**Kick-off: benchtop three-axis glue dispenser with a cooled head for two-part cartridges**

Small assembly shops bond sensors, lamps and housings by hand, and lose glue and time whenever a mixed batch sets. They want a machine that an operator teaches at the bench and that then lays beads alone. We plan 300 a year. It sells at the lower end of the market, so cost matters a great deal.

- Travel is 300 x 300 x 100 mm, at 500 mm/s in the plane and 200 mm/s vertically, repeating within 0.05 mm.
- It carries 10 kg of work and fixture, up to 80 mm tall, and 3 kg of extra tooling on the vertical axis besides its own dispensing head.
- It takes the 1:1 twin cartridge of 2 x 15 ml: barrels 19.5 mm across at 19 mm centres, a flange 42 mm across and 2 mm thick, and a bayonet outlet for a static mixer. Needles are 19 gauge, 19 mm long, with a Luer slip hub to ISO 80369-7.
- In a room at 30 °C, a ten-minute pause must not block it.
- Whatever touches mixed glue is thrown away. Allow 100 changes per machine a year, done at the bench with hand tools.
- It fits a space 750 mm wide, 600 deep and 750 high in every position, cords excluded. Two people lift it: 60 kg at most.
- Supplies are a 230 V socket and 5 bar of shop air.
- One emergency stop ends all motion and dispensing, and nothing restarts by itself. The head must not sink without power.
- A 12 mm test finger must not reach belts or guides.

We have a general machine shop with sheet metal, welding and finishing, and the usual suppliers of castings, extrusions, mouldings, springs, circuit boards and standard components.

## Design

## What the numbers ask for

The work and its table come to about 11 kg. The carriage, with head and tooling, is also estimated at 11 kg. At 3 m/s² each needs 11 x 3 = 33 N, and reaches 500 mm/s in 42 mm.

The vertical axis lifts about 5.9 kg, or 58 N. The needle hangs 191 mm ahead of the beam's middle, so the beam is twisted by about 12 N m. That twist sizes the frame more than weight does.

## Choices that shape the machine

| Question | Chosen | Alternative, and why it loses |
|---|---|---|
| Who moves? | Table fore and aft, head across a fixed beam | A travelling gantry moves about 19 kg instead of 11, and needs guides on both sides |
| Beam support | Two columns | With one column, the far end of travel is 365 mm out; the needle sags about 0.3 mm instead of 0.09 |
| Drive | Toothed belt, 60 mm a turn | A 5 mm screw needs 6,000 rpm for 500 mm/s; the belt's motor turns at 500 |
| Feed | Air piston on both plungers | A motor and screw would meter volume, but add a fourth drive |
| Stopping the bead | Pin just above the needle | Venting the feed alone leaves the mixer's pressure to ooze out |
| Cartridge | Leaning 32° | Upright, it stands where the pin's cylinder must be |

## Three axes from one set of parts

Each axis has two profile rails, four blocks, a NEMA 23 stepper, a 20-tooth pulley and a jack-screw tensioner. Rails are size 15 on X and Y, and 12 on Z.

| Axis | Needed | Motor gives at speed | Reserve |
|---|---|---|---|
| Y | 33 N | 0.48 x 1.9 N m / 9.55 mm = 96 N | for friction |
| X | 33 N | 96 N | for friction and the cable chain |
| Z, at the top | 58 − 5 = 53 N | 0.48 x 1.5 / 9.55 mm = 75 N | 22 N, or 3.7 m/s² |

Two tension springs take 5 N off Z at the top and 39 N at the bottom. A belt doesn't hold a load by itself, so the Z motor has a 1 N m brake: 1 / 9.55 mm = 105 N against 58 N, without counting the springs.

## Keeping the needle still

The beam is a 15 mm plate, 430 long and 129 high. Allowing for its belt channel, its twist at midspan is 12,000 x 107 / (26,000 x 106,000) = 0.00047 rad, which lowers the needle by 0.09 mm. This sag is steady at each place, so teaching absorbs it.

The columns are also 15 mm plate. Accelerating the carriage sways them by 33 x 307³ / (24 x 69,000 x 33,900) = 0.02 mm if their ends stay square.

The table stands 63 mm ahead of its guide blocks. The needle then reaches from 180 mm ahead of the table's middle to 120 behind it, which covers the table's full depth.

## A head that can be thrown away at the right place

Air at 5 bar on a 32 mm piston gives 402 N. Spread over two 17.5 mm cartridge bores, that is 8.4 bar in the glue.

The mixer leans into a small moulded valve. A 2.5 mm pin comes straight down through the valve and closes a 1 mm outlet. At 25° the cartridge would touch the pin's cylinder; 32° leaves about 8 mm.

The cylinder shuts with 57 N. The pin's chamfered end is 2 mm across, so it presses the seat with 57 / 2.36 mm² = 24 MPa. That is high for PP, and a 2 mm pin would nearly double it. Whether the seat creeps has to be tested; if it does, the cylinder needs a pressure reducer of its own.

Only mixer, valve, O-ring, pin, needle and the cup for purged glue meet mixed glue. A thermoelectric tile chills an aluminium block behind the mixer; acetal cheeks on the block's front stand on either side of the mixer.

About 0.1 ml of glue stands below that block, unchilled, and a fast glue would set there in a ten-minute pause. So in each pause the program parks the needle over a cup and pushes about 0.2 ml through every two minutes: 5 x 0.2 = 1 ml of the cartridge's 30. Throwaway cups, not in the model yet, are to come in the box; one is stuck to the deck, left of the table, and is thrown away with its glue. It is 30 mm high, so its rim lies at 131 + 30 = 161 mm, under the lowest needle at 170.5. After an emergency stop nothing is pushed, and a long one can cost a valve and needle.

## Materials and processes

At 300 a year, tooling for frame and covers would not pay. The valve is used by the tens of thousands, so it gets a mould.

| Pieces | Material | Process, and what it asks |
|---|---|---|
| Columns, beam, carriage, slides, table, cold block, head brackets | 6061-T6 | Milled, and anodised except for the cold block; rounded pockets, few set-ups |
| Bed plates, saddle, head plate | 6061-T6 | Milled from ground plate, which brings the flat faces |
| Spacers, belt jaws, end plates, stops | 6061-T6 | Sawn bar, drilled or lightly milled |
| Covers, tray, side box | Steel DC01, 1.5 or 2 mm | Laser, bend, paint; clinch nuts, since sheet is too thin to thread |
| Deck skin, table-axis lid, home flags | Stainless 304, 1 mm | Laser and bend; no paint for glue solvents to attack |
| Barrel, cap, union nut, posts | 6061-T6 | Turned |
| Feed piston; plungers and valve rod | Brass; stainless 304 | Turned |
| Mixer cheeks | Acetal | Milled |
| Valve body | PP | Moulded; the slanted mixer passage is drilled, which avoids a slanted core |
| Balance springs; controller board | Spring steel; FR4 | Wound with hooks; a two-layer board, placed by machine |

Rails, motors, belts, power supplies, drivers, air valves, temperature controllers, cable chain and pendant are bought.

## Wires, hoses and the stop

The stop button drops a relay that cuts the Z motor's driver, both air valves and the brake supply. The brake closes, the barrel vents and the pin shuts.

Table and carriage have no brakes; cut off at once, they would coast, at worst to their buffers. So a delay relay keeps their drivers live for 0.3 s, while the board brakes both in 500 / 3,000 = 0.17 s, over 42 mm. If the board fails, they can run on for 0.3 x 500 = 150 mm and then coast. This stays open: a risk assessment must show whether both need brakes. Only the reset button brings both relays back.

Three hoses and eight cables reach the carriage through a chain above the beam. The head's own lines then hang in a loop that takes the vertical stroke. The shut-off takes line pressure ahead of the glue regulator, so a low feed setting doesn't weaken it.

## Building and servicing it

1. Fit the electrics to the tray, then the bed plate on its posts, then the table axis.
2. Dowel the left column, add the beam axis, and close the frame with the right column.
3. Fit the base covers, then saddle, lid and table.
4. Add column covers, vertical axis, hood, beam cover and chain.
5. Fit the head, side box and pendant.

Two collar screws free the barrel with cartridge and mixer. For a new valve and needle, the pin's clamp screw, two holder screws and the screw that steadies the needle's hub follow. The beam cover slides out to the right with the carriage in place, and the table motor leaves through a hatch below.

## Check against the brief

| Target | Verdict |
|---|---|
| 300 x 300 x 100 mm | Met; buffers stand 1 mm beyond each end |
| 500 and 200 mm/s | To be tested; the force margins are above |
| 10 kg and 3 kg | Drive and brake forces suffice by calculation; to be tested under load |
| 0.05 mm repeatability | To be tested; 6,400 steps a turn give 0.009 mm each, but there are no encoders |
| 80 mm work height | Met: 104.5 mm under the raised needle |
| Cartridge and needle | Met: the nut's 39.5 mm mouth passes the barrels' 38.5 mm and holds the 42 mm flange; the valve has the ISO 80369-7 taper |
| Ten-minute pause at 30 °C | To be tested; still missed with glue that lasts ten minutes only when chilled: purging renews it in the valve's passage and the needle, but it sets round the pin |
| Throwaway parts, hand tools | Met: six screws and a quarter turn of the mixer free them; wear of the aluminium threads over 100 changes a year is to be tested |
| 750 x 600 x 750 mm | Met: about 675 x 505 x 652 over all travel |
| 60 kg | Estimated at 50 kg; to be weighed |
| 230 V and 5 bar | Met: supplies of 350 + 100 = 450 W behind a fuse for 230 x 6.3 = 1,449 VA; the air forces above are at 5 bar |
| Stop and restart | Restart met by the circuit. Stopping met by calculation while the board works: table and carriage brake in 0.17 s of the 0.3 s that they have power, with 33 N of the motors' 96 N; to be tested under load |
| Head holds without power | Holding met by calculation: 105 N against 58 N. The drop before the brake closes isn't shown; it must be worked out from the closing time, and if it is too long, a faster brake is needed |
| 12 mm finger | Slots at beam and table are 11 and 9 mm; the hood's underside is to be tested |
| Low cost | Not costed; to be priced at 300 a year before release |

Trade-offs and open points remain:

- Air feed doesn't meter volume, so bead size follows viscosity.
- The valve and needle lie below the chilled block and stay near room temperature.
- The leaning barrel swings out past the right column, and can hit someone or trap a hand against a wall.
- The lowest needle position is 4.5 mm above the table, so thin work needs a fixture.
- The columns' feet are held by the edge of a 12 mm plate; their stiffness needs a test.

Still to be done before release, along with the points left open above:

1. Test the stop under load.
2. Guard the barrel's path beyond the column. This protection is missed, and the model that follows doesn't have it. A fixed box would leave at most 750 − 675 = 75 mm between its end and the barrel, where a hand needs 100 mm (ISO 13854), so its open side would be a trap. To be worked out: how to keep hands out of that side, or to shorten the barrel's swing by 25 mm and the wall's thickness, with the stop button and the pendant left free.
3. Test whether purging every two minutes is often enough for each glue, and whether the pin stays free, since the glue around it isn't flushed. For glue that lasts ten minutes only when chilled, the cold block must reach the valve, or the pin's O-ring must sit just above the passage.

design.py (build123d, millimetres) builds the pieces and their assembly, and ends with product, the parts list, where each made piece names the folder of its shop programs. Its other words: bodies: what moves as one, the first standing still; joins: how the copies of a body hold; joints: a tree, each at 0 in the pose drawn; loops: pins that close a linkage; couples: gears, screws, belts and cables; springs: their two ends; cables: drawn only; order: each copy with the way it comes from, and how far; show: about six seconds of the product at work; yearly: how many are made in a year; spec: the ratings, loads, sizes and flows of such a product; drives: what moves each axis; tools: tool points with their payload. Part 1 of 5:

FILE: design.py
"""Benchtop three-axis glue dispenser, 300 x 300 x 100 mm, with a cooled head for two-part cartridges.

x runs to the right from the middle, y backward from the front of the base, z up from the bench.
Covers and frame pieces share that origin. The pieces of an axis lie with x along the travel and z = 0 on the
rail seat; those of the head have their origin where the mixer's axis meets the needle's.
"""
import math
from collections import defaultdict, namedtuple

from build123d import *


# ---------------------------------------------------------------- stock and fasteners
SHEET, SKIN, TRAY = 1.5, 1, 2  # painted covers, stainless covers, bottom tray
SEAM, NEST = 0.3, 0.4  # gap between neighbouring covers, and on each side of a piece that a painted cover slides over
PLATE = 15  # columns and the three plates that carry rails
PITCH = {3: 0.5, 4: 0.7, 5: 0.8, 6: 1, 8: 1.25}
CLEAR = {3: 3.4, 4: 4.5, 5: 5.5, 6: 6.6, 8: 9}
COUNTERBORE = {3: 6, 4: 8, 5: 10, 6: 11}
CLINCH = {3: 4.2, 4: 5.4}  # holes for self-clinching nuts and standoffs; no thread is cut in sheet
DOWEL, DOWEL_L, DOWEL_IN, SMALL_DOWEL, SMALL_DOWEL_L, SMALL_DOWEL_IN = 5, 16, 9, 3, 8, 5.5  # diameter, length, and how deep it is pressed in
SHORT_DOWEL_L, SHORT_DOWEL_IN = 12, 6  # in the Z spacer and the Z plate
PRESS, DIAMOND_PLAY, LEAD_IN = 0.03, 0.02, 0.3  # a dowel's interference; the play of a diamond pin's head; the chamfer of every reamed hole
G18, G18_PITCH = 9.73, 0.907  # pipe thread G1/8

# ---------------------------------------------------------------- base
HALF_W, BASE_D = 245, 472
SKIRT_Z, DECK_Z = 19, 131
SHELL_Z = DECK_Z - SKIN
SKIN_LIP, DECK_SCREW = 9, (103, 55)
RECESS_HALF, RECESS_Z, PANEL_Y = 161, 65, 17.5
TRAY_HALF, TRAY_Y, TRAY_Z, TRAY_LIP = HALF_W - SHEET - NEST, (PANEL_Y + SHEET, BASE_D - SHEET), SKIRT_Z + TRAY, 18
SKIRT_SCREW_Z = 30
SHELL_SCREWS_Y, COLUMN_FOOT_SCREWS_Y, REAR_SCREW_Y = (42, 165, 292), (328, 410), 447
PANEL_SCREWS_X = (-142, 0, 142)
REAR_SCREWS_X = (-200, 0, 200)
MAINS_ROCKER, PENDANT_PORT = (-118, 42), (105, 38)  # x, z on the front panel
ROCKER_CUT = (28.5, 22)
DSUB_CUT, DSUB_JACKS = (19.5, 11.5), 25  # D-sub 9
INLET, INLET_CUT, INLET_SCREWS = (-120, 70), (27.5, 32), 40  # IEC C14 in the rear cover
CASE_FAN, CASE_FAN_SCREWS = (110, 72), 50  # 60 mm fan in the rear cover
STRIP_X, STRIP_HALF, STRIP_Y, STRIP_END_R = 222, 15, (26, 186), 20
STRIP_SCREWS_Y, STRIP_WINDOW = (32, 180), ((STRIP_X - 12, STRIP_X + 12), (40, 175))
BUTTONS_Y, BUTTON_D, STOP_Y, STOP_D = (55, 93, 131), 19, 163, 16
BED_Z, BED_HALF, BED_Y = (95, 107), 200, (25, 450)
BED_WINDOW = ((84, 176), (80, 322))  # on both sides; with the shell off, the terminals under them are reached from above
BED_SLOT = (73, 16)  # over the 12 V supply's terminals
POSTS, POST_D, POST_THREAD = [(x, y) for x in (-180, 180) for y in (60, 432)], 25, 22
FOOT_D, FOOT_H = 40, 10

# Electrics on the tray: the middle of each unit
SUPPLY_24, SUPPLY_24_SIZE, SUPPLY_24_HOLES = (-130, 190), (115, 215, 30), (50, 150)
SUPPLY_12, SUPPLY_12_SIZE, SUPPLY_12_HOLES = (-118, 402), (97, 129, 30), (77, 105)
SUPPLY_SCREW_IN = 8.5  # terminal screws from a supply's end; the two ends face each other, with room for lugs and wires between
DRIVERS, DRIVER_SIZE, DRIVER_HOLES = {"Z": (125, 125), "X": (125, 248), "Y": (125, 371)}, (75.5, 118, 34), 112
TERMINALS, TERMINAL_HOLES, EARTH_BAR, EARTH_BAR_HOLES = (-221, 270), 50, (-221, 182), 92  # left of the bed plate
STOP_RELAY, DELAY_RELAY, FUSES, FUSE_HOLES = (220, 203), (220, 125), (220, 272), 60  # right of it
# Where the earth wires end, each on the face of its piece
EARTH, PANEL_EARTH, SHELL_EARTH, REAR_EARTH, BED_EARTH, DUCT_EARTH, BOX_EARTH, BOX_SIDE_EARTH = (-221, 112), (-80, 50), (265, 60), (-175, 70), (-188, 215), (372, 48), (-322, 270), (375, 262)
HATCH_X, HATCH_Y, HATCH_LAP, HATCH_SCREW = (-34, 42), (391, 457), (14, 5), 8  # the Y motor comes out through it
VENTS, VENT_SLOT = [(-232 + 10 * k, 70) for k in range(4)] + [(10 * k, y) for k in range(-4, 5) for y in (290, 350)], (4, 50)
BOARD, BOARD_SIZE, BOARD_HOLES, BOARD_T, BOARD_Z = (0, 190), (130, 100), (120, 90), 1.6, TRAY_Z + 10
BOARD_PLUGS = {"24 V": (-54, 28), "X step": (56, 2), "Y step": (56, 26), "Z step": (56, -22), "X home": (-30, 42), "Y home": (-57, -22), "Z home": (-14, 42),
               "valves": (1, 42), "buttons": (0, -42), "pendant": (28, -42), "fan": (15, 42), "brake": (26, 42), "switched 24 V": (40, 42)}

# ---------------------------------------------------------------- gantry
COLUMN_IN, COLUMN_Y, TOP_Z = 215, (310, 434), 545
COLUMN_PLATE_Y, COLUMN_PLATE_Z = (COLUMN_Y[0] + SHEET, COLUMN_Y[1] - SHEET - NEST), (85, TOP_Z - 2)
COLUMN_X = COLUMN_IN + PLATE / 2
COLUMN_SCREWS_Z = (148, 398)
DUCT_LID_X, DUCT_LID_SCREWS = (-HALF_W, -217), [(-237, 328), (-237, 400)]
DUCT_SLOT = ((-234.5, 364), 50, 6)  # under that lid; lines are drawn up the left column through it
COLUMN_NOTCH_Y, COLUMN_NOTCH_Z = 391, (492.2, 503.8)  # cable way from the duct into the beam
BED_BOLTS_Y, BED_DOWELS_Y = (325, 372, 419), (348, 396)
BEAM_BOLTS, BEAM_DOWELS = (-52, -11, 11, 52), (-32, 32)  # from the beam's middle
BEAM_Z, BEAM_SEAT_Y = 413, 338
BEAM_MID, BEAM_HALF = (BEAM_Z + TOP_Z) / 2, (TOP_Z - BEAM_Z) / 2 - SHEET
SPACER_T, SPACER_Z, SPACER_SCREWS_Z = 6, (BEAM_Z + 6, TOP_Z - 6), (BEAM_MID - 32, BEAM_MID + 32)
BEAM_FRONT, BEAM_EDGE_R = COLUMN_Y[0] - SPACER_T - SHEET, 5
BEAM_SCREW_X, BEAM_SCREWS_Z, BEAM_TOP_SCREW_X, BEAM_TOP_SCREW_Y = 239.5, (BEAM_MID - 43, BEAM_MID + 43), 205, BEAM_SEAT_Y + 4
X_SLOT, X_NECK = (311, 322), (1.5, 9.5)  # under the beam, too narrow for a finger; the slide passes it by a neck
KEY_HOLE = (BEAM_SEAT_Y + 11, BEAM_MID)  # a key reaches the X jack screw from the side box
BEAM_BACK_HALF, BEAM_BACK_SCREWS_Z, BEAM_UNDER_SCREW_X = 229, (425, 460), 140

# ---------------------------------------------------------------- the three belt axes
Rail = namedtuple("Rail", "length width height pitch holes tall gap block_w block_l steel_l bx by deep screw")
RAIL_15 = Rail(390, 15, 10, 40, 10, 16, 4, 32, 42.1, 26.7, 20, 25, 4, 10)  # miniature profile rail 15
RAIL_12 = Rail(205, 12, 8, 25, 8, 13, 3, 27, 34.7, 21.7, 15, 20, 3.5, 8)  # miniature profile rail 12
# spread: rails from the middle; blocks, pulleys, sensor, datum (the pins that a rail lies against): along the travel; motor: its end; nose: the slide's end that carries the flag
Stage = namedtuple("Stage", "rail spread blocks pulleys motor sensor datum nose travel")
LONG = Stage(RAIL_15, 44, 21.5, 177, -1, 200, 140, 46, 300)
SHORT = Stage(RAIL_12, 32, 33, 96, 1, 108, 50, 55, 100)
SADDLE_AT, CARRIAGE_AT, SLIDE_AT = 36, 33, -18  # the guide blocks from mid travel, toward home
TOOTH_PITCH, PULLEY_TEETH, BELT_W = 3, 20, 15  # HTD 3M
PITCH_R = TOOTH_PITCH * PULLEY_TEETH / (2 * math.pi)
BELT_LAND, BELT_BACK, BELT_TOOTH = PITCH_R - 0.38, PITCH_R + 0.8, 1.15
PULLEY_Z, PULLEY_FACE, PULLEY_FLANGE, PULLEY_RIM, HUB_D, HUB_L = -6.5, 16.3, 23, 1.2, 16, 6.5
BELT_Z = PULLEY_Z + PULLEY_RIM + (PULLEY_FACE - BELT_W) / 2
SLEEVE_TOP = 8
CHANNEL_HALF, CHANNEL_DEEP = 20, 7.5
MOTOR_S, MOTOR_L, MOTOR_HOLES, MOTOR_PILOT, MOTOR_FLANGE, SHAFT_D, SHAFT_L = 56.4, 76, 47.14, 38.1, 5, 8, 24  # NEMA 23
MOTOR_NM = 1.9
BRAKE_MOTOR_L, BRAKE_MOTOR_NM, BRAKE_D, BRAKE_L = 66, 1.5, 56, 29  # on Z; its springs close a brake of 1 N m, 105 N at the belt, against 58 N of slide, head and payload
TENSION_T, TENSION_X, TENSION_HALF, TENSION_BOSS, TENSION_W, TENSION_PLAY = 6, (-10, 16), 18, (-6, 14), 12, 3
TENSION_SCREWS, JACK_Z, JACK_SEAT, JACK_NOTCH = [(3, -12.5), (3, 12.5)], -11, 24, 10
JAW_L, JAW_Z, JAW_W, JAW_GROOVE = 6 * TOOTH_PITCH, (-5.5, RAIL_15.tall), 8, (1.8, 1.3)
JAW_SQUEEZE, JAW_LAND_Z, JAW_CROSS_X, JAW_CROSS_Z = 0.1, BELT_Z + BELT_W + 0.25, (-5.5, 5.5), 13.2  # two cross screws draw the jaws onto the belt, until the land over it meets
TOOTHED_JAW_Y, PLAIN_JAW_Y = 4.6, 13.7
SENSOR_Y, SENSOR_SCREWS_Y, SENSOR_LEAD_Y = -20, (-30.5, -37.5), -43.5
FLAG_T, FLAG_BLADE, FLAG_DROP, FLAG_SCREWS_Y, FLAG_SCREW_Z = 1, 5.5, 10, (-11, -4.5), 3.5
# A slide meets its buffers end on, 1 past its travel. Two take 1.4 J and the motor's push in 2.4; the first hard contact is 4.5 past them.
BUFFER_D, BUFFER_H, BUFFER_GAP = 10, 10, 1

# ---------------------------------------------------------------- Y axis and table
Y_MID, Y_SEAT = 247, BED_Z[1] + PLATE
Y_BED_HALF_L, Y_BED_HALF_W = 207, 78
Y_BED_BOLTS, Y_BED_DOWELS = [(x, y) for x in (-120, -20, 120) for y in (-28, 28)], [(-130, 58), (130, 58)]
SIDE_Y, SIDE_H, SIDE_SCREW_Y, SIDE_SCREWS_X = (63, 69), 15, 73.5, (-180, -60, 60, 180)
END_T, END_HALF, END_Z, END_SCREW_Y, END_SCREW_Z, END_BUFFER_Y = 8, 68.5, (-14, 25), 60, -5, 55
LID_HALF, LID_Z, LID_LIP, LID_END, LID_SCREW = 70, 153, 7, 20, (37, 141.5)
LID_RIB_HALF = 50  # a bar bonded under the lid, which lies on the Y ends
SADDLE_T, SADDLE_Y = 7, (72, 84)
TABLE_LEAD = 63  # the table stands this far ahead of its guide blocks, which brings its whole depth under the needle
TABLE_SIZE, TABLE_Z = (180, 128, 10), 166
SADDLE_H = TABLE_Z - TABLE_SIZE[2] - Y_SEAT - RAIL_15.tall
TABLE_SCREWS, TABLE_GRID = (156, 78), (37, 34)

# ---------------------------------------------------------------- X carriage, Z slide and hood
X_SLIDE_T, BRIDGE_H, BRIDGE_X, BRIDGE_Z, BRIDGE_BOLTS = 12, 10, 19, (395, 411), (-40, -24, 24, 40)
BRIDGE_DOWELS, X_SLIDE_HALF, X_BUFFER_Z = (-32, 32), COLUMN_IN - BUFFER_H - BUFFER_GAP - LONG.travel / 2, 21
Z_SEAT_Y, Z_MID = BEAM_SEAT_Y - RAIL_15.tall - X_SLIDE_T - BRIDGE_H - PLATE, 485
HOOD_HALF, HOOD_Y, HOOD_Z, HOOD_ROOF, HOOD_R = 58, (250, 402), 359, (624.5, 652), 15
HOOD_STEP = (BEAM_FRONT - 1.5, TOP_Z + 4)
HOOD_SCREWS_Z = (368, 538)
HOOD_NOTCH, HOOD_SLOT = (28, 380), (262, 368, 382)
HOOD_PORT_X, HOOD_PORT_Z = (-48, 20), 634
GUARD_W, GUARD_H, GUARD_HALF, GUARD_SCREWS_Y = 12, 10, 45, (-18, 18)
Z_BUFFER_Y, Z_BUFFER_Z, Z_STOP_H = 39, 18, 24
TOP_STOP_T, TOP_STOP_Y, TOP_STOP_SCREWS_Y = 8, (-5, 21), (0, 16)
Z_SLIDE_T, Z_SLIDE_HALF, TONGUE_HALF, SPINE_HALF, SPINE_H, SPINE_END = 8, 46, 25, 18, 10, -14
SPRING_Y, SPRING_Z, SPRING_ENDS = 32, 27, (SLIDE_AT - 44, 118)
SPRING_WIRE, SPRING_D, SPRING_COILS, SPRING_FREE, POST_NECK = 1, 10, 80, 100, 3  # the pair takes 5 to 39 N off the motor
SPRING_EYE = (POST_NECK + SPRING_WIRE) / 2  # from a post's axis to the wire of the hook on it
SPRING_L = SPRING_ENDS[1] - SPRING_ENDS[0] + 2 * SPRING_EYE
MOUNT_Y, MOUNT_T, Z_PLATE_T, MOUNT_HALF = 224, 6, 10, 50
MOUNT_Z, MOUNT_WAIST, MOUNT_TAIL_HALF = (232, 457), (339, 352), 38
MOUNT_SCREW_X, MOUNT_SCREWS_Z = 44.5, (361, 391, 421, 451)
Z_PLATE_Z, Z_PLATE_HOLES_Z = (322, 402), (331, 361, 391)
NECK_Z, NECK_Y = (274, 304), (MOUNT_Y + MOUNT_T + Z_PLATE_T, Z_SEAT_Y - RAIL_12.tall - Z_SLIDE_T - SPINE_H)  # the spacer under the hood
NECK_BOLTS, NECK_DOWELS = [(x, z) for x in (-11, 11) for z in (281, 297)], [(0, 281), (0, 297)]
TAIL_SCREWS, TAIL_DOWELS = [(-22, 289), (22, 289)], [(-20, 312), (20, 312)]  # mount plate to Z plate, behind the head
# The head's lines: tied beside the Z slide and to the mount plate's back, with a hanging loop between
LINE_X, LINE_TIES_Z, LOOP_X, LOOP_TIE_Z, LOOP_LOW, LINE_NOTCH = -51.2, (589, 480, 381), -32.5, 294, 243, (-27, (306, 322))

# Cable chain
CHAIN_Y, CHAIN_W, CHAIN_H, CHAIN_PITCH, CHAIN_BEND, CHAIN_TURN_X = 419, 30, 16, 18, 30, 113
CHAIN_FIXED, CHAIN_LOWER, CHAIN_UPPER = 11, 4, 7  # links that never move; links of the lower and upper run that do
CHAIN_ANGLES = [0] * (CHAIN_FIXED + CHAIN_LOWER) + list(range(CHAIN_BEND, 180, CHAIN_BEND)) + [180] * CHAIN_UPPER
CHAIN_END_L, CHAIN_FLOOR, CHAIN_END_SCREWS = 28, 2.5, [(-22, -7), (-22, 7)]
CHAIN_HOLE, CHAIN_SLIT = ((SEAM - COLUMN_IN, -191), (CHAIN_Y - 12, CHAIN_Y + 12)), 10  # a notch in the beam cover, open to the left


def chain_pins(angles):
    """x and z of the chain's pins, from its fixed end, for links that lie at these angles."""
    pins = [(CHAIN_TURN_X - (CHAIN_FIXED + CHAIN_LOWER) * CHAIN_PITCH, TOP_Z + CHAIN_H / 2)]
    for a in map(math.radians, angles):
        pins.append((pins[-1][0] + CHAIN_PITCH * math.cos(a), pins[-1][1] + CHAIN_PITCH * math.sin(a)))
    return pins


CHAIN_PINS = chain_pins(CHAIN_ANGLES)
ARM_T, ARM_HALF, ARM_RIB, ARM_SCREWS_X = 2, 15, 16, (-9, 5)
CARRIAGE_Z, CARRIAGE_HALF = (HOOD_Z + 2, CHAIN_PINS[-1][1] - CHAIN_H / 2 - ARM_T), HOOD_HALF - SHEET - SEAM
GUARD_X = CARRIAGE_Z[0] - Z_MID + GUARD_W / 2
Z_SLIDE_WAIST = GUARD_X + GUARD_W / 2 + BUFFER_H + BUFFER_GAP + SHORT.travel / 2  # the shoulders that meet the lower buffers
TOP_STOP_X = SHORT.nose + SHORT.travel / 2 + BUFFER_GAP + BUFFER_H

# ---------------------------------------------------------------- head: s runs up the barrel's axis, t across it
NEEDLE, LEAN = (-28.5, 154, 236), 32
HEAD_Y, HEAD_T, HEAD_LEFT, HEAD_Z = 24, 6, -40.5, (-11, 109)
ARM_T_HALF, ARM_TOP, ARM_WINDOW = 37.5, 240, ((-19, 19), (122, 223))
STANDOFFS, STANDOFF_L, STANDOFF_SINK = [(-35.5, 5), (-35.5, 48), (-35.5, 91), (29, 87), (29, 104)], MOUNT_Y - NEEDLE[1] - HEAD_Y - HEAD_T, 3
COLLAR_S, COLLAR_HALF, COLLAR_SCREW_T, STRAP_T, STRAP_EAR, STRAP_GAP = (230, 240), 36, 30, 4, 6, 0.5
BARREL_D, BORE, BARREL_S, BARREL_CONE, BARREL_RELIEF = 40, 32, (141, 282), (150, 165), 252
LOWER_BORE, RUN_S = 28, 203.5
VENT_S, VENT_D = 207, 2.5
NUT_D, NUT_THREAD, NUT_S, NUT_MOUTH, SPANNER_D = 50, 44, (137, 149.7), 39.5, 3
CAP_D, CAP_S, RELIEF_VALVE_Y = 46, (267, 297), -13
PISTON_S, PISTON_GROOVE, PISTON_GROOVE_D, PISTON_PLAY, FEED_STROKE = (267, 281), (274.3, 277.7), 27.7, 0.08, 63
PLUNGER_D, PLUNGER_S, PLUNGER_STUD = 6, 131, 8
TWIN_T, TWIN_D, TWIN_BORE, TWIN_S, TWIN_FLANGE = 9.5, 19.5, 17.5, (60, 139), 42
LUER_TIP, LUER_MOUTH, LUER_TAPER, LUER_L, TAPER_GRIP = 3.95, 4.3, 0.06, 7.5, 0.04  # ISO 80369-7; a seated taper is this much tight
LUER_IN = (LUER_MOUTH + TAPER_GRIP - LUER_TIP) / LUER_TAPER
SOCKET_S, SOCKET_FLOOR, NOZZLE_D, NOZZLE_GRIP = 14.5, 8, 4, 0.08  # the mouth and the floor of the valve's socket, in which the mixer's nozzle is this much tight
MIXER_D, MIXER_HUB, MIXER_NECK, MIXER_S = 8, 12, 5.5, (SOCKET_FLOOR + 0.5, SOCKET_S + 0.5, 17, 51)  # nozzle's tip and root, tube's start, hub's start
MIXER_BORE, MIXER_ELEMENTS, MIXER_PITCH = 3, 16, 2.1
LUG_HALF, LUG_R, LUG_T, CLAW_T = 3, 8, 2, 1.5  # the bayonet between mixer and cartridge
COLD_HALF, COLD_S, COLD_Y, COLD_STEP_Y, COLD_SIDE_HOLE_S = 29, (17, 59), (2, 20), 6, 33
COLD_SCREWS, PROBE_Y, PROBE_DEEP, LEAD_HOLE_S, BUSH_D = [(t, s) for t in (-24, 24) for s in (21.5, 45)], 14.5, 15, 73, 13
# The tile's hot side reaches the sink by a spreader that stands free in a window of the head plate; the sink stands on nylon spacers
TILE, TILE_S, TILE_WINDOW, SINK, SINK_S, SINK_H, SINK_SCREWS, SINK_GAP, SINK_PROBE_T = 30, 37, 35, 50, 40, 20, 40, 2, -10
HEAD_SOCKET, HEAD_SOCKET_HOLES = (2, 79), 24  # on the head plate's back
CHEEK_T, CHEEK_S, CHEEK_EDGE, ROD_ROOM = 8, (17, 65), 29, 4.8
CHEEK_SCREWS = {"left": [(-23, 55), (-11.5, 55), (-11.5, 37)], "right": [(11.5, 55), (23, 55), (11.5, 27), (23, 27)]}
CYLINDER_S, CYLINDER_Z, CYLINDER_HOLES, CYLINDER_PORTS = 24, (71, 91), 16, (76, 86)
PIN_STROKE = 4  # of the cylinder's 5 mm: the pin meets its seat before the piston meets its end
BRACKET_T, BRACKET_EAR, BRACKET_SCREW_X, BRACKET_DOWEL_X = 7, 6, 15.5, 6
VALVE_D, VALVE_TOP, VALVE_CONE, VALVE_WEB, BRANCH_END = 6, 12.5, (0.5, 4), 2, (3, 1.2)  # the branch tapers to this diameter at this s
VALVE_END = VALVE_CONE[0] - LUER_L  # the tip of its male Luer
PASSAGE_D, PASSAGE_END, SEAT_Z, SEAT_D, CORE_DRAFT, SEAL_POCKET = 1.5, 0.7, -0.5, 1, 0.6, (4.4, 2)
PIN_D, PIN_L, PIN_CORD, PIN_PLAY, PIN_FIT = 2.5, 30, 1.2, 0.2, 0.05  # the cord of its O-ring; its play in valve and retainer, and in the rod
ROD_D, ROD_Z, ROD_STUD = 8, (21, CYLINDER_Z[0] - 8), 5
PIN_SEAT, ROD_SCREW_Z, ROD_SCREW_TURN, ROD_THREAD = SEAT_Z + PIN_L - ROD_Z[0], 25, 30, 4.5  # the pin's clamp screw looks to the left, and so many degrees forward
RETAINER_Z, RETAINER_HALF, RETAINER_FRONT, RETAINER_STEM = (VALVE_TOP, VALVE_TOP + 7), 3.5, 6, (-8, 0)
HOLDER_Z, HOLDER_NOSE, HOLDER_FRONT, HOLDER_EAR, HOLDER_EAR_Z = (-7, 0), 9, 11, 18, (-14, 2)
HOLDER_SCREW_X, HOLDER_SCREW_Z, HOLDER_SLOT, HUB_SCREW_Z = 14, -4, 12, -4.2
POCKET_DEEP, POCKET_PLAY, POCKET_R, HOLDER_POCKET_TOP = 1, 0.3, 2.7, 6  # retainer and tip holder stand in pockets of the head plate
HUB_OD, HUB_LONG, HUB_FLANGE, HUB_PLAY, CANNULA, CANNULA_L = 6, 14, (7.8, 1), 0.2, (1.07, 0.7), 19  # a needle of 19 gauge, three quarters of an inch long
HUB_Z = VALVE_END + LUER_IN
TIP_Z = HUB_Z - HUB_LONG - CANNULA_L

# ---------------------------------------------------------------- side box and pendant
BOX_X, BOX_Y, BOX_Z, BOX_LIP = (-339, -HALF_W), (324, COLUMN_Y[1]), (248, TOP_Z), 14
BOX_MID = -293
BOX_ROCKER_Z, CONTROLLERS_Z, THROTTLE_Z, GAUGE_Z, REGULATOR_Z = 524, (479, 420), 379, 337, 287
CONTROLLER_CUT, THROTTLE_D, GAUGE_D, REGULATOR_D, SOCKET_D, BULKHEAD_D = 45, 12, 40, 30, 12, 12
BOX_SOCKETS, BOX_OUTLETS = [(-324, 352), (-324, 398)], [(-264, 352), (-264, 395)]
BOX_SCREWS_X, BOX_SCREW_Y, BOX_SIDE_SCREWS_Z = (-325, -258), 426, (300, 490)
BOX_BOLTS = [(y, z) for y in (345, 390) for z in (400, 505)]
BOX_PORTS = [((399, 425), (484, 512)), ((338, 396), (352, 388))]  # cable ways into the column
RELAYS, RELAY_HOLES = [(-268, 308), (-268, 368)], 47.6
VALVES, VALVE_HOLES, AIR_INLET = [(-322, 345), (-298, 345)], 44, (-280, 270)
MANIFOLD, MANIFOLD_HOLES = (372, 272), 60
CRADLE_T, CRADLE_Y, CRADLE_Z, CRADLE_D, CRADLE_LIP, CRADLE_SCREW_Y = 2, (339, 409), (391, 435), 35, 16, 11
PENDANT_Y, PENDANT_Z, PENDANT_X = sum(CRADLE_Y) / 2, (350, 524), (HALF_W + 4, HALF_W + 12, HALF_W + 32)

# ---------------------------------------------------------------- bought units: the sizes by which they meet other things
FOOT_STUD, RAIL_SINK, SHAFT_FLAT, TOOTH_SINK, SET_SCREW_Z = 28, 4.5, 3.5, 0.25, PULLEY_Z - HUB_L / 2
MOTOR_PLUG_Y, MOTOR_PLUG_END, ROTOR_D, ROTOR_ENDS = MOTOR_S / 2 + 6, 9, 26, (16, 14)
CHAIN_INSIDE, CHAIN_WALL, CHAIN_PIN, CHAIN_PLAY, CHAIN_BAR = 12, 1.5, 5, 0.2, 12.6
CHAIN_KNUCKLE, CHAIN_GAP, CHAIN_LIP, CHAIN_LIP_ANGLES, CHAIN_SEPARATOR = 14.4, 0.3, 1, (-45, 30), (3.3, 4.5)
TERMINAL_H, STRIP_POLES, LUG_L, DRIVER_FOOT, BOARD_PLUG_H, CASE_FAN_T, SINK_FAN_T = 16, (-15, -5, 5, 15), 18, 3, 7, 15, 10
EARTH_WAYS, FUSE_WAYS, FUSE_ENDS, BLOCK_FOOT = [6.5 * (k - 5.5) for k in range(12)], (-18, -6, 6, 18), (-13, 13), 5
DRIVER_PLUGS = {"step": (-31, -30, TERMINAL_H), "motor": (-31, 12, TERMINAL_H), "power": (-31, 36, TERMINAL_H)}
INLET_TABS, CORD_SOCKET_L = [(-7, 0, -32), (7, 0, -32), (0, 10, -32)], 48
MAINS_PLUG, MAINS_PLUG_Z, MAINS_PLUG_L = (-172, 312), 11, 52
ROCKER_TABS = [(x, y, -26) for y in (5.5, -5.5) for x in (-5, 5)]
BUTTON_DEEP, STOP_DEEP, DSUB_DEEP, DSUB_PLUG_L, SOCKET_DEEP, BULKHEAD_DEEP = 30, 30, 10, 34, 10, 14
CONTROLLER_DEEP, CONTROLLER_FRONT, CONTROLLER_BODY, THROTTLE_DEEP, GAUGE_DEEP, REGULATOR_DEEP = 84, 11, 44.4, 26, 32, 44
RELAY_H, STOP_RELAY_H, RELAY_FOOT, RELAY_TERMINALS = 18, 28, 3, [(x, y) for y in (-12, 12) for x in (-6, 6)]  # load, then control
STOP_RELAY_TERMINALS = [*RELAY_TERMINALS, (-6, 0), (6, 0)]  # then its second pole
REGULATOR_PORTS = [(9, -9, -REGULATOR_DEEP), (-9, -9, -REGULATOR_DEEP), (0, 9, -REGULATOR_DEEP)]  # in, out, gauge
VALVE_H, VALVE_PORTS, VALVE_COIL = 25, [(0, -12, 31), (0, 2, 31), (0, 14, 31)], (0, -40, 26)  # supply, A, B
MANIFOLD_S, MANIFOLD_PORTS = 14, [(11 * k, -13, 7) for k in range(-2, 3)]
TIE_X, TIE_HALF, TIE_T, TIE_TOP, EDGING_LIP = (-14, -10.4), 11, 1.2, 4.9, 2.5
MOUNT_H, MOUNT_FOOT, BUNDLE_HALF, BUNDLE_H, MOUNT_TIE_X = 5, 3, 3.25, 12, (-9.3, -5.7)
HEAD_SOCKET_SIZE, HEAD_PLUG_L, HEAD_POLE_PITCH = (14, 16, 11), 14, 3
HOSE_D, FITTING_H, COLLAR_H, ELBOW_Z, ELBOW_L, OUTLET_D, OUTLET_L = 4, 12, 3.4, 12, 17, 8, 6
PENDANT_NECK, PENDANT_HEAD, PENDANT_CABLE_X, PENDANT_TAIL = 31, 38, 260, 32
PENDANT_CORD, CORD_TIE = 5.5, (206, 59, 145.5)  # a tie holds the two loops of its cable together

# ---------------------------------------------------------------- modelling helpers
UP, DOWN, RIGHT, LEFT, BACK, FRONT = Vector(0, 0, 1), Vector(0, 0, -1), Vector(1, 0, 0), Vector(-1, 0, 0), Vector(0, 1, 0), Vector(0, -1, 0)
CUT = Mode.SUBTRACT
ON_FACE = (Align.CENTER, Align.CENTER, Align.MIN)
SIDES = (-1, 1)


def about(middle, size):
    return middle - size / 2, middle + size / 2


def both(half):
    return -half, half


def grid(middle, pitch):
    return [(x, y) for x in about(middle[0], pitch[0]) for y in about(middle[1], pitch[1])]


def on_z(z, spots):
    return [(x, y, z) for x, y in spots]


def on_y(y, spots):
    return [(x, y, z) for x, z in spots]


def on_x(x, spots):
    return [(x, y, z) for y, z in spots]


def lean(t, s):
    """x and z, in the head, of a point given across and along the barrel."""
    a = math.radians(LEAN)
    return t * math.cos(a) + s * math.sin(a), s * math.cos(a) - t * math.sin(a)


def facing(way, spot):
    return Plane(spot, x_dir=BACK if abs(way.X) > 0.99 else RIGHT - way * way.X, z_dir=way).location


def block(x, y, z, mode=Mode.ADD):
    with Locations((sum(x) / 2, sum(y) / 2, sum(z) / 2)):
        Box(abs(x[1] - x[0]), abs(y[1] - y[0]), abs(z[1] - z[0]), mode=mode)


def outline(corners):
    """A polygon; a third number rounds that corner."""
    with BuildSketch() as sketch:
        Polygon(*[c[:2] for c in corners], align=None)
        for c in corners:
            if len(c) > 2 and c[2]:
                fillet(sketch.vertices().sort_by_distance((c[0], c[1], 0))[0], c[2])
    return sketch.sketch


def rounded(a, b, r=0):
    return [(a[0], b[0], r), (a[1], b[0], r), (a[1], b[1], r), (a[0], b[1], r)]


def mirrored(half):
    """The corners of one half, and their images across the second axis."""
    return [*half, *[(-c[0], *c[1:]) for c in reversed(half)]]


def prism(axis, span, shape, mode=Mode.ADD):
    """Extrudes a sketch, or a list of corners, along "x", "y" or "z" over a span."""
    plane, way = {"x": (Plane.YZ, RIGHT), "y": (Plane.XZ, BACK), "z": (Plane.XY, UP)}[axis]
    sketch = outline(shape) if isinstance(shape, list) else shape
    extrude(Pos(way * min(span)) * (plane * sketch), amount=abs(span[1] - span[0]), dir=way, mode=mode)


def slots(spots, length, width, angle=0):
    with BuildSketch() as sketch:
        with Locations(*spots):
            SlotOverall(length, width, rotation=angle)
    return sketch.sketch


def turned(profile, mode=Mode.ADD):
    """Revolves corners (radius, z) about z."""
    revolve(Plane.XZ * outline(profile), Axis.Z, mode=mode)


def boss(way, spots, d, length, mode=Mode.ADD):
    with Locations(*[facing(way, s) for s in spots]):
        Cylinder(d / 2, length, align=ON_FACE, mode=mode)


def hexagon(z, flats, mode=Mode.ADD):
    with BuildSketch() as sketch:
        RegularPolygon(flats / 2, 6, major_radius=False)
    prism("z", z, sketch.sketch, mode)


def sunk(way, spots, profile):
    """Cuts holes of a section (radius, depth) into a face that looks that way."""
    with BuildPart() as tool:
        turned([(0, 0), *[(r, -depth) for r, depth in profile], *([(0, -profile[-1][1])] if profile[-1][0] else [])])
    with Locations(*[facing(way, s) for s in spots]):
        add(tool.part, mode=CUT)


def drilled(way, spots, d, depth, blind=False):
    sunk(way, spots, [(d / 2, 0), (d / 2, depth), *([(0, depth + 0.3 * d)] if blind else [])])


def tapped(way, spots, m, depth):
    """A blind thread, with the tap drill's hole under it."""
    core, floor = m - PITCH[m], depth + 2 * PITCH[m]
    sunk(way, spots, [(m / 2, 0), (m / 2, depth), (core / 2, depth), (core / 2, floor), (0, floor + 0.3 * core)])


def tapped_through(way, spots, m, depth):
    drilled(way, spots, m, depth)


def reamed(way, spots, d, depth, blind=False):
    """A hole for a dowel or a pilot, with its lead-in."""
    sunk(way, spots, [(d / 2 + LEAD_IN, 0), (d / 2, LEAD_IN), (d / 2, depth), *([(0, depth + 0.3 * d)] if blind else [])])


def dowel_seats(way, spots, d=DOWEL, depth=DOWEL_IN):
    """Blind press holes; a dowel stops 0.5 before the reaming ends."""
    reamed(way, spots, d - PRESS, depth + 0.5, blind=True)


def clinch_holes(way, spots, m, depth):
    drilled(way, spots, CLINCH[m], depth)


def counterbored(way, spots, m, sink, depth):
    sunk(way, spots, [(COUNTERBORE[m] / 2, 0), (COUNTERBORE[m] / 2, sink), (CLEAR[m] / 2, sink), (CLEAR[m] / 2, depth)])


def countersunk(way, spots, m, depth):
    rim = 1.12 * m  # ISO 10642
    sunk(way, spots, [(rim, 0), (CLEAR[m] / 2, rim - CLEAR[m] / 2), (CLEAR[m] / 2, depth)])


def flange(corner, inward, rise, span, height, t, leg=None, r=None):
    """A square bend and its leg. corner: a point of the sharp outer edge; span: the bend along that edge; leg: the leg's span, if wider."""
    axis = "xyz"[[abs(v) for v in inward.cross(rise)].index(1)]
    flat = lambda a, b, radius=0: (*[v for v, name in zip(Vector(corner) + inward * a + rise * b, "xyz") if name != axis], radius)
    r = r or t
    with BuildSketch() as bend:
        with Locations(flat(r + t, r + t)[:2]):
            Circle(r + t)
            Circle(r, mode=CUT)
        add(outline([flat(0, 0), flat(r + t, 0), flat(r + t, r + t), flat(0, r + t)]), mode=Mode.INTERSECT)
    prism(axis, span, bend.sketch)
    prism(axis, span, [flat(0, r + t), flat(t, r + t), flat(t, height), flat(0, height)])
    if leg:
        prism(axis, leg, [flat(0, r + 1.5 * t), flat(t, r + 1.5 * t), flat(t, height), flat(0, height)])


def inset(span, first, second=None):
    return span[0] + first, span[1] - (first if second is None else second)


FOLD = 2 * SHEET  # outer radius of a bend in the covers


# ---------------------------------------------------------------- base
def skirt_screws(side, ys):
    return [(side * HALF_W, y, SKIRT_SCREW_Z) for y in ys]


def on_bed(spots):
    """From the Y axis's own x and y to those of the base."""
    return [(y, Y_MID - x) for x, y in spots]


def driver_screws():
    return [(x, y) for x, middle in DRIVERS.values() for y in about(middle, DRIVER_HOLES)]


def lip_screws(side):
    return on_x(side * (TRAY_HALF - TRAY), [(y, SKIRT_SCREW_Z) for y in (*SHELL_SCREWS_Y, *COLUMN_FOOT_SCREWS_Y, REAR_SCREW_Y)])


# The clinch nuts of the tray: the way that their face looks, their spots on it, their thread
STOP_RELAY_SCREWS = [(x, y) for x, middle in (STOP_RELAY, DELAY_RELAY) for y in about(middle, RELAY_HOLES)]
BLOCK_SCREWS = [(x, y) for (x, middle), holes in ((TERMINALS, TERMINAL_HOLES), (EARTH_BAR, EARTH_BAR_HOLES), (FUSES, FUSE_HOLES)) for y in about(middle, holes)]
HATCH_SCREWS = [(x, sum(HATCH_Y) / 2) for x in inset(HATCH_X, -HATCH_SCREW)]
TRAY_NUTS = [(RIGHT, lip_screws(-1), 3), (LEFT, lip_screws(1), 3), (BACK, on_y(TRAY_Y[0] + TRAY, [(x, SKIRT_SCREW_Z) for x in PANEL_SCREWS_X]), 3),
             (FRONT, on_y(TRAY_Y[1] - TRAY, [(x, SKIRT_SCREW_Z) for x in REAR_SCREWS_X]), 3), (UP, on_z(TRAY_Z, HATCH_SCREWS), 3),
             (DOWN, on_z(SKIRT_Z, BLOCK_SCREWS + STOP_RELAY_SCREWS), 3), (DOWN, on_z(SKIRT_Z, driver_screws()), 4)]


def make_bottom_tray():
    fold, x, lip_z = 2 * TRAY, both(TRAY_HALF), SKIRT_Z + TRAY_LIP
    with BuildPart() as tray:
        block(inset(x, fold), inset(TRAY_Y, fold), (SKIRT_Z, TRAY_Z))
        for side, y in zip(SIDES, TRAY_Y):
            flange((side * TRAY_HALF, 0, SKIRT_Z), LEFT * side, UP, inset(TRAY_Y, fold), TRAY_LIP, TRAY)
            flange((0, y, SKIRT_Z), FRONT * side, UP, inset(x, fold), TRAY_LIP, TRAY)
            for edge in COLUMN_PLATE_Y:  # slots for the column covers' flanges
                block((side * (COLUMN_IN - 1), side * HALF_W), about(edge, 5), (SKIRT_Z, lip_z), CUT)
        for x0, _ in (MAINS_ROCKER, PENDANT_PORT):
            block(about(x0, 34), (TRAY_Y[0], TRAY_Y[0] + TRAY), (SKIRT_SCREW_Z - 0.5, lip_z), CUT)
        for way, spots, m in TRAY_NUTS:
            clinch_holes(way, spots, m, TRAY)
        drilled(UP, on_z(TRAY_Z, POSTS), CLEAR[8], TRAY)
        drilled(UP, on_z(TRAY_Z, grid(SUPPLY_24, SUPPLY_24_HOLES)), CLEAR[4], TRAY)
        drilled(UP, on_z(TRAY_Z, grid(SUPPLY_12, SUPPLY_12_HOLES)), CLEAR[3], TRAY)
        drilled(UP, on_z(TRAY_Z, grid(BOARD, BOARD_HOLES)), CLEAR[3], TRAY)
        drilled(UP, on_z(TRAY_Z, on_bed((past_idler(LONG, x), y) for x, y in TENSION_SCREWS)), CLEAR[5], TRAY)  # a key reaches the Y tensioner's screws
        drilled(UP, on_z(TRAY_Z, [EARTH]), 4, TRAY)  # flush earth stud
        prism("z", (SKIRT_Z, TRAY_Z), slots(VENTS, VENT_SLOT[1], VENT_SLOT[0], 90), CUT)
        prism("z", (SKIRT_Z, TRAY_Z), rounded(HATCH_X, HATCH_Y, 4), CUT)
    return tray.part


def make_motor_hatch():
    with BuildPart() as hatch:
        prism("z", (SKIRT_Z - SHEET, SKIRT_Z), rounded(inset(HATCH_X, -HATCH_LAP[0]), inset(HATCH_Y, -HATCH_LAP[1]), 5))
        drilled(UP, on_z(SKIRT_Z, HATCH_SCREWS), CLEAR[3], SHEET)
    return hatch.part


def make_post():
    tall, r = BED_Z[0] - TRAY_Z, POST_D / 2
    with BuildPart() as post:
        turned([(0, 0), (r - 0.5, 0), (r, 0.5), (r, tall - 0.5), (r - 0.5, tall), (0, tall)])
        tapped(UP, [(0, 0, tall)], 8, POST_THREAD)
        tapped(DOWN, [(0, 0, 0)], 8, POST_THREAD)
    return post.part


def make_bed_plate():
    ear = (COLUMN_PLATE_Y[0] + 2, COLUMN_PLATE_Y[1] - 2)
    motor_y, thick, middle = Y_MID + LONG.pulleys - 34, BED_Z[1] - BED_Z[0], sum(BED_Z) / 2
    with BuildPart() as bed:
        prism("z", BED_Z, mirrored([(BED_HALF, BED_Y[0], 10), (BED_HALF, ear[0], 8), (COLUMN_IN, ear[0]), (COLUMN_IN, ear[1]), (BED_HALF, ear[1], 8), (BED_HALF, BED_Y[1], 10),
                                    (38, BED_Y[1]), (38, motor_y, 8)]))
        prism("z", BED_Z, rounded((-52, 26), (BED_Y[0] + 12, 90), 8), CUT)  # room for the Y tensioner and the sensor's lead
        drilled(UP, on_z(BED_Z[1], POSTS), CLEAR[8], thick)
        drilled(UP, on_z(BED_Z[1], [(x, y) for x, y in driver_screws() if not BED_WINDOW[1][0] < y < BED_WINDOW[1][1]]), 10, thick)  # over the drivers' screws
        prism("z", BED_Z, slots([(SUPPLY_12[0], SUPPLY_12[1] - SUPPLY_12_SIZE[1] / 2 + SUPPLY_SCREW_IN)], *BED_SLOT), CUT)
        tapped_through(UP, on_z(BED_Z[1], on_bed(Y_BED_BOLTS)), 6, thick)
        dowel_seats(UP, on_z(BED_Z[1], on_bed(Y_BED_DOWELS)))
        tapped(UP, on_z(BED_Z[1], [BED_EARTH]), 4, 8)  # the frame's earth; left bare under the lug
        for side in SIDES:
            prism("z", BED_Z, rounded(sorted(side * x for x in BED_WINDOW[0]), BED_WINDOW[1], 8), CUT)
            tapped(RIGHT * side, [(side * COLUMN_IN, y, middle) for y in BED_BOLTS_Y], 6, 12)
            dowel_seats(RIGHT * side, [(side * COLUMN_IN, y, middle) for y in BED_DOWELS_Y])
    return bed.part


def deck_window_y():
    return both(SIDE_Y[1] + SEAM), about(Y_MID, 2 * (Y_BED_HALF_L + END_T + SEAM))


DECK_SCREWS = [*[(STRIP_X, y) for y in STRIP_SCREWS_Y], DECK_SCREW]
INLET_HOLES = [(x, INLET[1]) for x in about(INLET[0], INLET_SCREWS)]


def make_base_shell():
    top, tall, side_end, narrow = (SHELL_Z - SHEET, SHELL_Z), SHELL_Z - SKIRT_Z, COLUMN_Y[0] - SEAM, COLUMN_IN - SEAM
    (_, gap), (gap_front, _) = deck_window_y()
    with BuildPart() as shell:
        prism("z", top, mirrored([(HALF_W - FOLD, FOLD), (HALF_W - FOLD, side_end), (narrow, side_end), (narrow, COLUMN_Y[1]), (gap, COLUMN_Y[1]), (gap, gap_front)]))
        flange((0, 0, SHELL_Z), BACK, DOWN, both(HALF_W - FOLD), tall, SHEET, leg=both(HALF_W))
        for side in SIDES:  # the front corners are welded and ground
            flange((side * HALF_W, 0, SHELL_Z), LEFT * side, DOWN, (FOLD, side_end), tall, SHEET, leg=(SHEET + 0.2, side_end))
            drilled(RIGHT * side, skirt_screws(side, SHELL_SCREWS_Y), CLEAR[3], SHEET)
        block(both(RECESS_HALF), (0, SHEET), (SKIRT_Z, RECESS_Z), CUT)
        prism("z", top, rounded(*STRIP_WINDOW, 2), CUT)
        clinch_holes(UP, on_z(SHELL_Z, DECK_SCREWS), 3, SHEET)
        drilled(LEFT, on_x(-HALF_W, [SHELL_EARTH]), 4, SHEET)  # flush earth stud
    return shell.part


def make_recess_frame():
    y, top, half = (SHEET, PANEL_Y), RECESS_Z + SHEET, RECESS_HALF + SHEET
    with BuildPart() as frame:
        block(both(half - FOLD), y, (RECESS_Z, top))
        for side in SIDES:
            flange((side * half, 0, top), LEFT * side, DOWN, y, top - SKIRT_Z - FOLD, SHEET)
            flange((side * RECESS_HALF, 0, SKIRT_Z), UP, RIGHT * side, y, TRAY_HALF - SEAM - RECESS_HALF, SHEET)  # closes the base's front corner from below
    return frame.part


def make_front_panel():
    y = (PANEL_Y, PANEL_Y + SHEET)
    with BuildPart() as panel:
        prism("y", y, rounded(both(RECESS_HALF + SHEET), (SKIRT_Z, RECESS_Z + SHEET), 1))
        block(about(MAINS_ROCKER[0], ROCKER_CUT[0]), y, about(MAINS_ROCKER[1], ROCKER_CUT[1]), CUT)
        prism("y", y, rounded(about(PENDANT_PORT[0], DSUB_CUT[0]), about(PENDANT_PORT[1], DSUB_CUT[1]), 2.5), CUT)
        drilled(FRONT, on_y(PANEL_Y, [(x, PENDANT_PORT[1]) for x in about(PENDANT_PORT[0], DSUB_JACKS)]), 3.1, SHEET)
        drilled(FRONT, on_y(PANEL_Y, [(x, SKIRT_SCREW_Z) for x in PANEL_SCREWS_X]), CLEAR[3], SHEET)
        drilled(FRONT, on_y(PANEL_Y, [PANEL_EARTH]), 4, SHEET)  # flush earth stud
    return panel.part


def make_rear_cover():
    y, deep = (BASE_D - SHEET, BASE_D), BASE_D - COLUMN_Y[1] - SEAM
    gap, (_, gap_rear) = deck_window_y()
    with BuildPart() as cover:
        block(both(HALF_W - FOLD), y, (SKIRT_Z, SHELL_Z - FOLD))
        flange((0, BASE_D, SHELL_Z), DOWN, FRONT, both(HALF_W - FOLD), deep, SHEET, leg=both(HALF_W))
        for side in SIDES:
            flange((side * HALF_W, BASE_D, 0), LEFT * side, FRONT, (SKIRT_Z, SHELL_Z - FOLD), deep, SHEET, leg=(SKIRT_Z, SHELL_Z - SHEET - 0.2))
            drilled(RIGHT * side, skirt_screws(side, [REAR_SCREW_Y]), CLEAR[3], SHEET)
        block(gap, (COLUMN_Y[1], gap_rear), (SHELL_Z - SHEET, SHELL_Z), CUT)
        # Mains inlet, flush earth stud and fan grille
        prism("y", y, rounded(about(INLET[0], INLET_CUT[0]), about(INLET[1], INLET_CUT[1]), 2), CUT)
        clinch_holes(BACK, on_y(BASE_D, INLET_HOLES), 3, SHEET)
        drilled(BACK, on_y(BASE_D, [REAR_EARTH]), 4, SHEET)
        for dz, length in ((-21, 34), (-14, 46), (-7, 53), (0, 55), (7, 53), (14, 46), (21, 34)):
            prism("y", y, slots([(CASE_FAN[0], CASE_FAN[1] + dz)], length, 4), CUT)
        drilled(BACK, on_y(BASE_D, grid(CASE_FAN, (CASE_FAN_SCREWS,) * 2)), CLEAR[4], SHEET)
        drilled(BACK, on_y(BASE_D, [(x, SKIRT_SCREW_Z) for x in REAR_SCREWS_X]), CLEAR[3], SHEET)
    return cover.part

def make_deck_skin():
    z, out, fold, side_end, narrow = (SHELL_Z, DECK_Z), SKIN + 0.2, 2 * SKIN, COLUMN_Y[0] - SEAM, COLUMN_IN - SEAM
    half, (gap, (gap_front, _)) = HALF_W + out, deck_window_y()
    with BuildPart() as skin:
        prism("z", z, mirrored([(half - fold, fold - out), (half - fold, side_end), (narrow, side_end), (narrow, BASE_D - 1, 1)]))
        flange((0, -out, DECK_Z), BACK, DOWN, both(half - fold), SKIN_LIP, SKIN, leg=both(half))
        for side in SIDES:
            flange((side * half, 0, DECK_Z), LEFT * side, DOWN, (fold - out, side_end), SKIN_LIP, SKIN, leg=(0, side_end))
        block(gap, (gap_front, BASE_D), z, CUT)  # open to the rear, so that the shell slides off forward
        prism("z", z, rounded(*STRIP_WINDOW, 2), CUT)
        drilled(UP, on_z(DECK_Z, DECK_SCREWS), CLEAR[3], SKIN)
    return skin.part


def make_button_strip():
    with BuildPart() as strip:
        with BuildSketch():
            with Locations((0, sum(STRIP_Y) / 2)):
                SlotOverall(STRIP_Y[1] - STRIP_Y[0], 2 * STRIP_END_R, rotation=90)
                Rectangle(2 * STRIP_HALF, 2 * STRIP_Y[1], mode=Mode.INTERSECT)
        extrude(amount=SHEET)
        drilled(UP, [(0, y, SHEET) for y in BUTTONS_Y], BUTTON_D + 0.4, SHEET)
        drilled(UP, [(0, STOP_Y, SHEET)], STOP_D + 0.4, SHEET)
        drilled(UP, [(0, y, SHEET) for y in STRIP_SCREWS_Y], CLEAR[3], SHEET)
    return strip.part


# ---------------------------------------------------------------- gantry
COLUMN_BOLTS = [(y, sum(BED_Z) / 2) for y in BED_BOLTS_Y] + [(BEAM_SEAT_Y + PLATE / 2, BEAM_MID + z) for z in BEAM_BOLTS]
COLUMN_DOWELS = [(y, sum(BED_Z) / 2) for y in BED_DOWELS_Y] + [(BEAM_SEAT_Y + PLATE / 2, BEAM_MID + z) for z in BEAM_DOWELS]
COLUMN_BUFFERS = [(BEAM_SEAT_Y - X_BUFFER_Z, z) for z in about(BEAM_MID, 2 * LONG.spread)]


def make_column():
    (front, rear), (low, high) = COLUMN_PLATE_Y, COLUMN_PLATE_Z
    with BuildPart() as column:
        prism("x", both(PLATE / 2), [(front, low), (rear, low), (rear, COLUMN_NOTCH_Z[0]), (COLUMN_NOTCH_Y, COLUMN_NOTCH_Z[0], 4.5), (COLUMN_NOTCH_Y, COLUMN_NOTCH_Z[1], 4.5),
                                     (rear, COLUMN_NOTCH_Z[1]), (rear, high), (front, high)])
        drilled(RIGHT, on_x(PLATE / 2, COLUMN_BOLTS), CLEAR[6], PLATE)
        for side in SIDES:
            reamed(RIGHT * side, on_x(side * PLATE / 2, COLUMN_DOWELS), DOWEL, PLATE)
        tapped_through(RIGHT, on_x(PLATE / 2, COLUMN_BUFFERS), 4, PLATE)
        drilled(RIGHT, on_x(PLATE / 2, [KEY_HOLE]), CLEAR[4], PLATE)
        tapped(FRONT, [(0, front, z) for z in COLUMN_SCREWS_Z], 3, 8)
        tapped(FRONT, [(0, front, z) for z in SPACER_SCREWS_Z], 4, 10)
        tapped(BACK, [(0, rear, z) for z in BEAM_BACK_SCREWS_Z], 3, 8)
    return column.part


def column_cover(side):
    """The channel that closes a column's cable duct, from the skirt to the top."""
    z, deep = (SKIRT_Z, TOP_Z - FOLD), HALF_W - COLUMN_IN
    block((side * HALF_W, side * (HALF_W - SHEET)), inset(COLUMN_Y, FOLD), z)
    flange((side * HALF_W, 0, TOP_Z), DOWN, LEFT * side, inset(COLUMN_Y, FOLD), deep, SHEET, leg=COLUMN_Y)
    for y, inward in zip(COLUMN_Y, (BACK, FRONT)):
        flange((side * HALF_W, y, 0), inward, LEFT * side, z, deep, SHEET, leg=(SKIRT_Z, TOP_Z - SHEET - 0.2))
    drilled(RIGHT * side, skirt_screws(side, COLUMN_FOOT_SCREWS_Y), CLEAR[3], SHEET)
    drilled(FRONT, [(side * COLUMN_X, COLUMN_Y[0], h) for h in COLUMN_SCREWS_Z], CLEAR[3], SHEET)
    drilled(FRONT, [(side * COLUMN_X, COLUMN_Y[0], h) for h in SPACER_SCREWS_Z], CLEAR[4], SHEET)
    drilled(BACK, [(side * COLUMN_X, COLUMN_Y[1], h) for h in BEAM_BACK_SCREWS_Z], CLEAR[3], SHEET)


def make_left_column_cover():
    with BuildPart() as cover:
        column_cover(-1)
        clinch_holes(LEFT, on_x(-HALF_W, BOX_BOLTS), 3, SHEET)
        drilled(LEFT, on_x(-HALF_W, [KEY_HOLE]), CLEAR[6], SHEET)
        drilled(LEFT, on_x(-HALF_W, [DUCT_EARTH]), 4, SHEET)  # flush earth stud
        for y, z in BOX_PORTS:
            prism("x", (-HALF_W, SHEET - HALF_W), rounded(y, z, 4), CUT)
        clinch_holes(UP, on_z(TOP_Z, DUCT_LID_SCREWS), 3, SHEET)
        prism("z", (TOP_Z - SHEET, TOP_Z), slots(DUCT_SLOT[:1], *DUCT_SLOT[1:], 90), CUT)
    return cover.part


def make_duct_lid():
    with BuildPart() as lid:
        prism("z", (TOP_Z, TOP_Z + SHEET), rounded(DUCT_LID_X, COLUMN_Y, 2))
        drilled(UP, on_z(TOP_Z + SHEET, DUCT_LID_SCREWS), CLEAR[3], SHEET)
    return lid.part


CRADLE_SCREWS = grid((PENDANT_Y, sum(CRADLE_Z) / 2), (2 * CRADLE_SCREW_Y, 24))


def make_right_column_cover():
    with BuildPart() as cover:
        column_cover(1)
        clinch_holes(RIGHT, on_x(HALF_W, CRADLE_SCREWS), 3, SHEET)
    return cover.part


def make_cover_spacer():
    """Lies with x = 0 on its screws into the column, and reaches outward toward +x; turned over, it fits the left side."""
    with BuildPart() as spacer:
        block((-PLATE / 2, HALF_W - COLUMN_X), (0, SPACER_T), SPACER_Z)
        countersunk(FRONT, [(0, 0, z) for z in SPACER_SCREWS_Z], 4, SPACER_T)
        tapped_through(FRONT, [(BEAM_SCREW_X - COLUMN_X, 0, z) for z in BEAM_SCREWS_Z], 3, SPACER_T)
    return spacer.part


def chain_end_screws(pin):
    return [(pin[0] + x, CHAIN_Y + y) for x, y in CHAIN_END_SCREWS]


def make_beam_cover():
    """With the chain's end unscrewed it lifts a little and slides out to the right, behind the carriage, which bares the X rails and belt."""
    z, flat, step, narrow = (TOP_Z - SHEET, TOP_Z), BEAM_FRONT + BEAM_EDGE_R, COLUMN_Y[0] - SEAM, COLUMN_IN - SEAM
    with BuildPart() as cover:
        prism("z", z, mirrored([(HALF_W, flat), (HALF_W, step), (narrow, step), (narrow, COLUMN_Y[1] + SHEET)]))
        flange((0, BEAM_FRONT, TOP_Z), BACK, DOWN, both(HALF_W), TOP_Z - BEAM_Z - FOLD, SHEET, r=BEAM_EDGE_R - SHEET)
        flange((0, BEAM_FRONT, BEAM_Z), UP, BACK, both(HALF_W), X_SLOT[0] - BEAM_FRONT, SHEET)
        for side in SIDES:
            block((side * narrow, side * HALF_W), (step, X_SLOT[0]), (BEAM_Z, BEAM_Z + SHEET), CUT)
        drilled(FRONT, [(x, BEAM_FRONT, h) for x in both(BEAM_SCREW_X) for h in BEAM_SCREWS_Z], CLEAR[3], SHEET)
        drilled(UP, [(x, BEAM_TOP_SCREW_Y, TOP_Z) for x in both(BEAM_TOP_SCREW_X)], CLEAR[3], SHEET)
        prism("z", z, rounded((-HALF_W, CHAIN_HOLE[0][1]), CHAIN_HOLE[1], 4), CUT)
        clinch_holes(UP, on_z(TOP_Z, chain_end_screws(CHAIN_PINS[0])), 3, SHEET)
    return cover.part


def make_beam_back():
    rear, span = COLUMN_Y[1] + SHEET, both(COLUMN_IN - SEAM)
    with BuildPart() as back:
        block(span, (X_SLOT[1], rear - FOLD), (BEAM_Z, BEAM_Z + SHEET))
        flange((0, rear, BEAM_Z), FRONT, UP, span, TOP_Z - SHEET - SEAM - BEAM_Z, SHEET, leg=both(BEAM_BACK_HALF))
        drilled(BACK, [(x, rear, z) for x in both(COLUMN_X) for z in BEAM_BACK_SCREWS_Z], CLEAR[3], SHEET)
        drilled(DOWN, [(x, BEAM_SEAT_Y + PLATE / 2, BEAM_Z) for x in both(BEAM_UNDER_SCREW_X)], CLEAR[3], SHEET)
        prism("y", (rear - SHEET, rear), slots([(140 + 10 * k, BEAM_MID) for k in range(7)], 70, 4, 90), CUT)  # vents behind the X motor
    return back.part


# ---------------------------------------------------------------- what the three axes share
def rail_holes(rail):
    return [(k - (rail.holes - 1) / 2) * rail.pitch for k in range(rail.holes)]


def rail_screws(stage):
    return [(x, y) for x in rail_holes(stage.rail) for y in both(stage.spread)]


def block_screws(stage):
    return [p for middle in grid((0, 0), (2 * stage.blocks, 2 * stage.spread)) for p in grid(middle, (stage.rail.bx, stage.rail.by))]


def datum_pins(stage):
    """Each rail is pushed against two pins while its screws are tightened."""
    return grid((0, 0), (2 * stage.datum, 2 * stage.spread - stage.rail.width - SMALL_DOWEL))


def motor_screws(stage):
    return grid((stage.motor * stage.pulleys, 0), (MOTOR_HOLES, MOTOR_HOLES))


def past_idler(stage, x):
    """Along the travel, x beyond the idler's axis toward the plate's end."""
    return -stage.motor * (stage.pulleys + x)
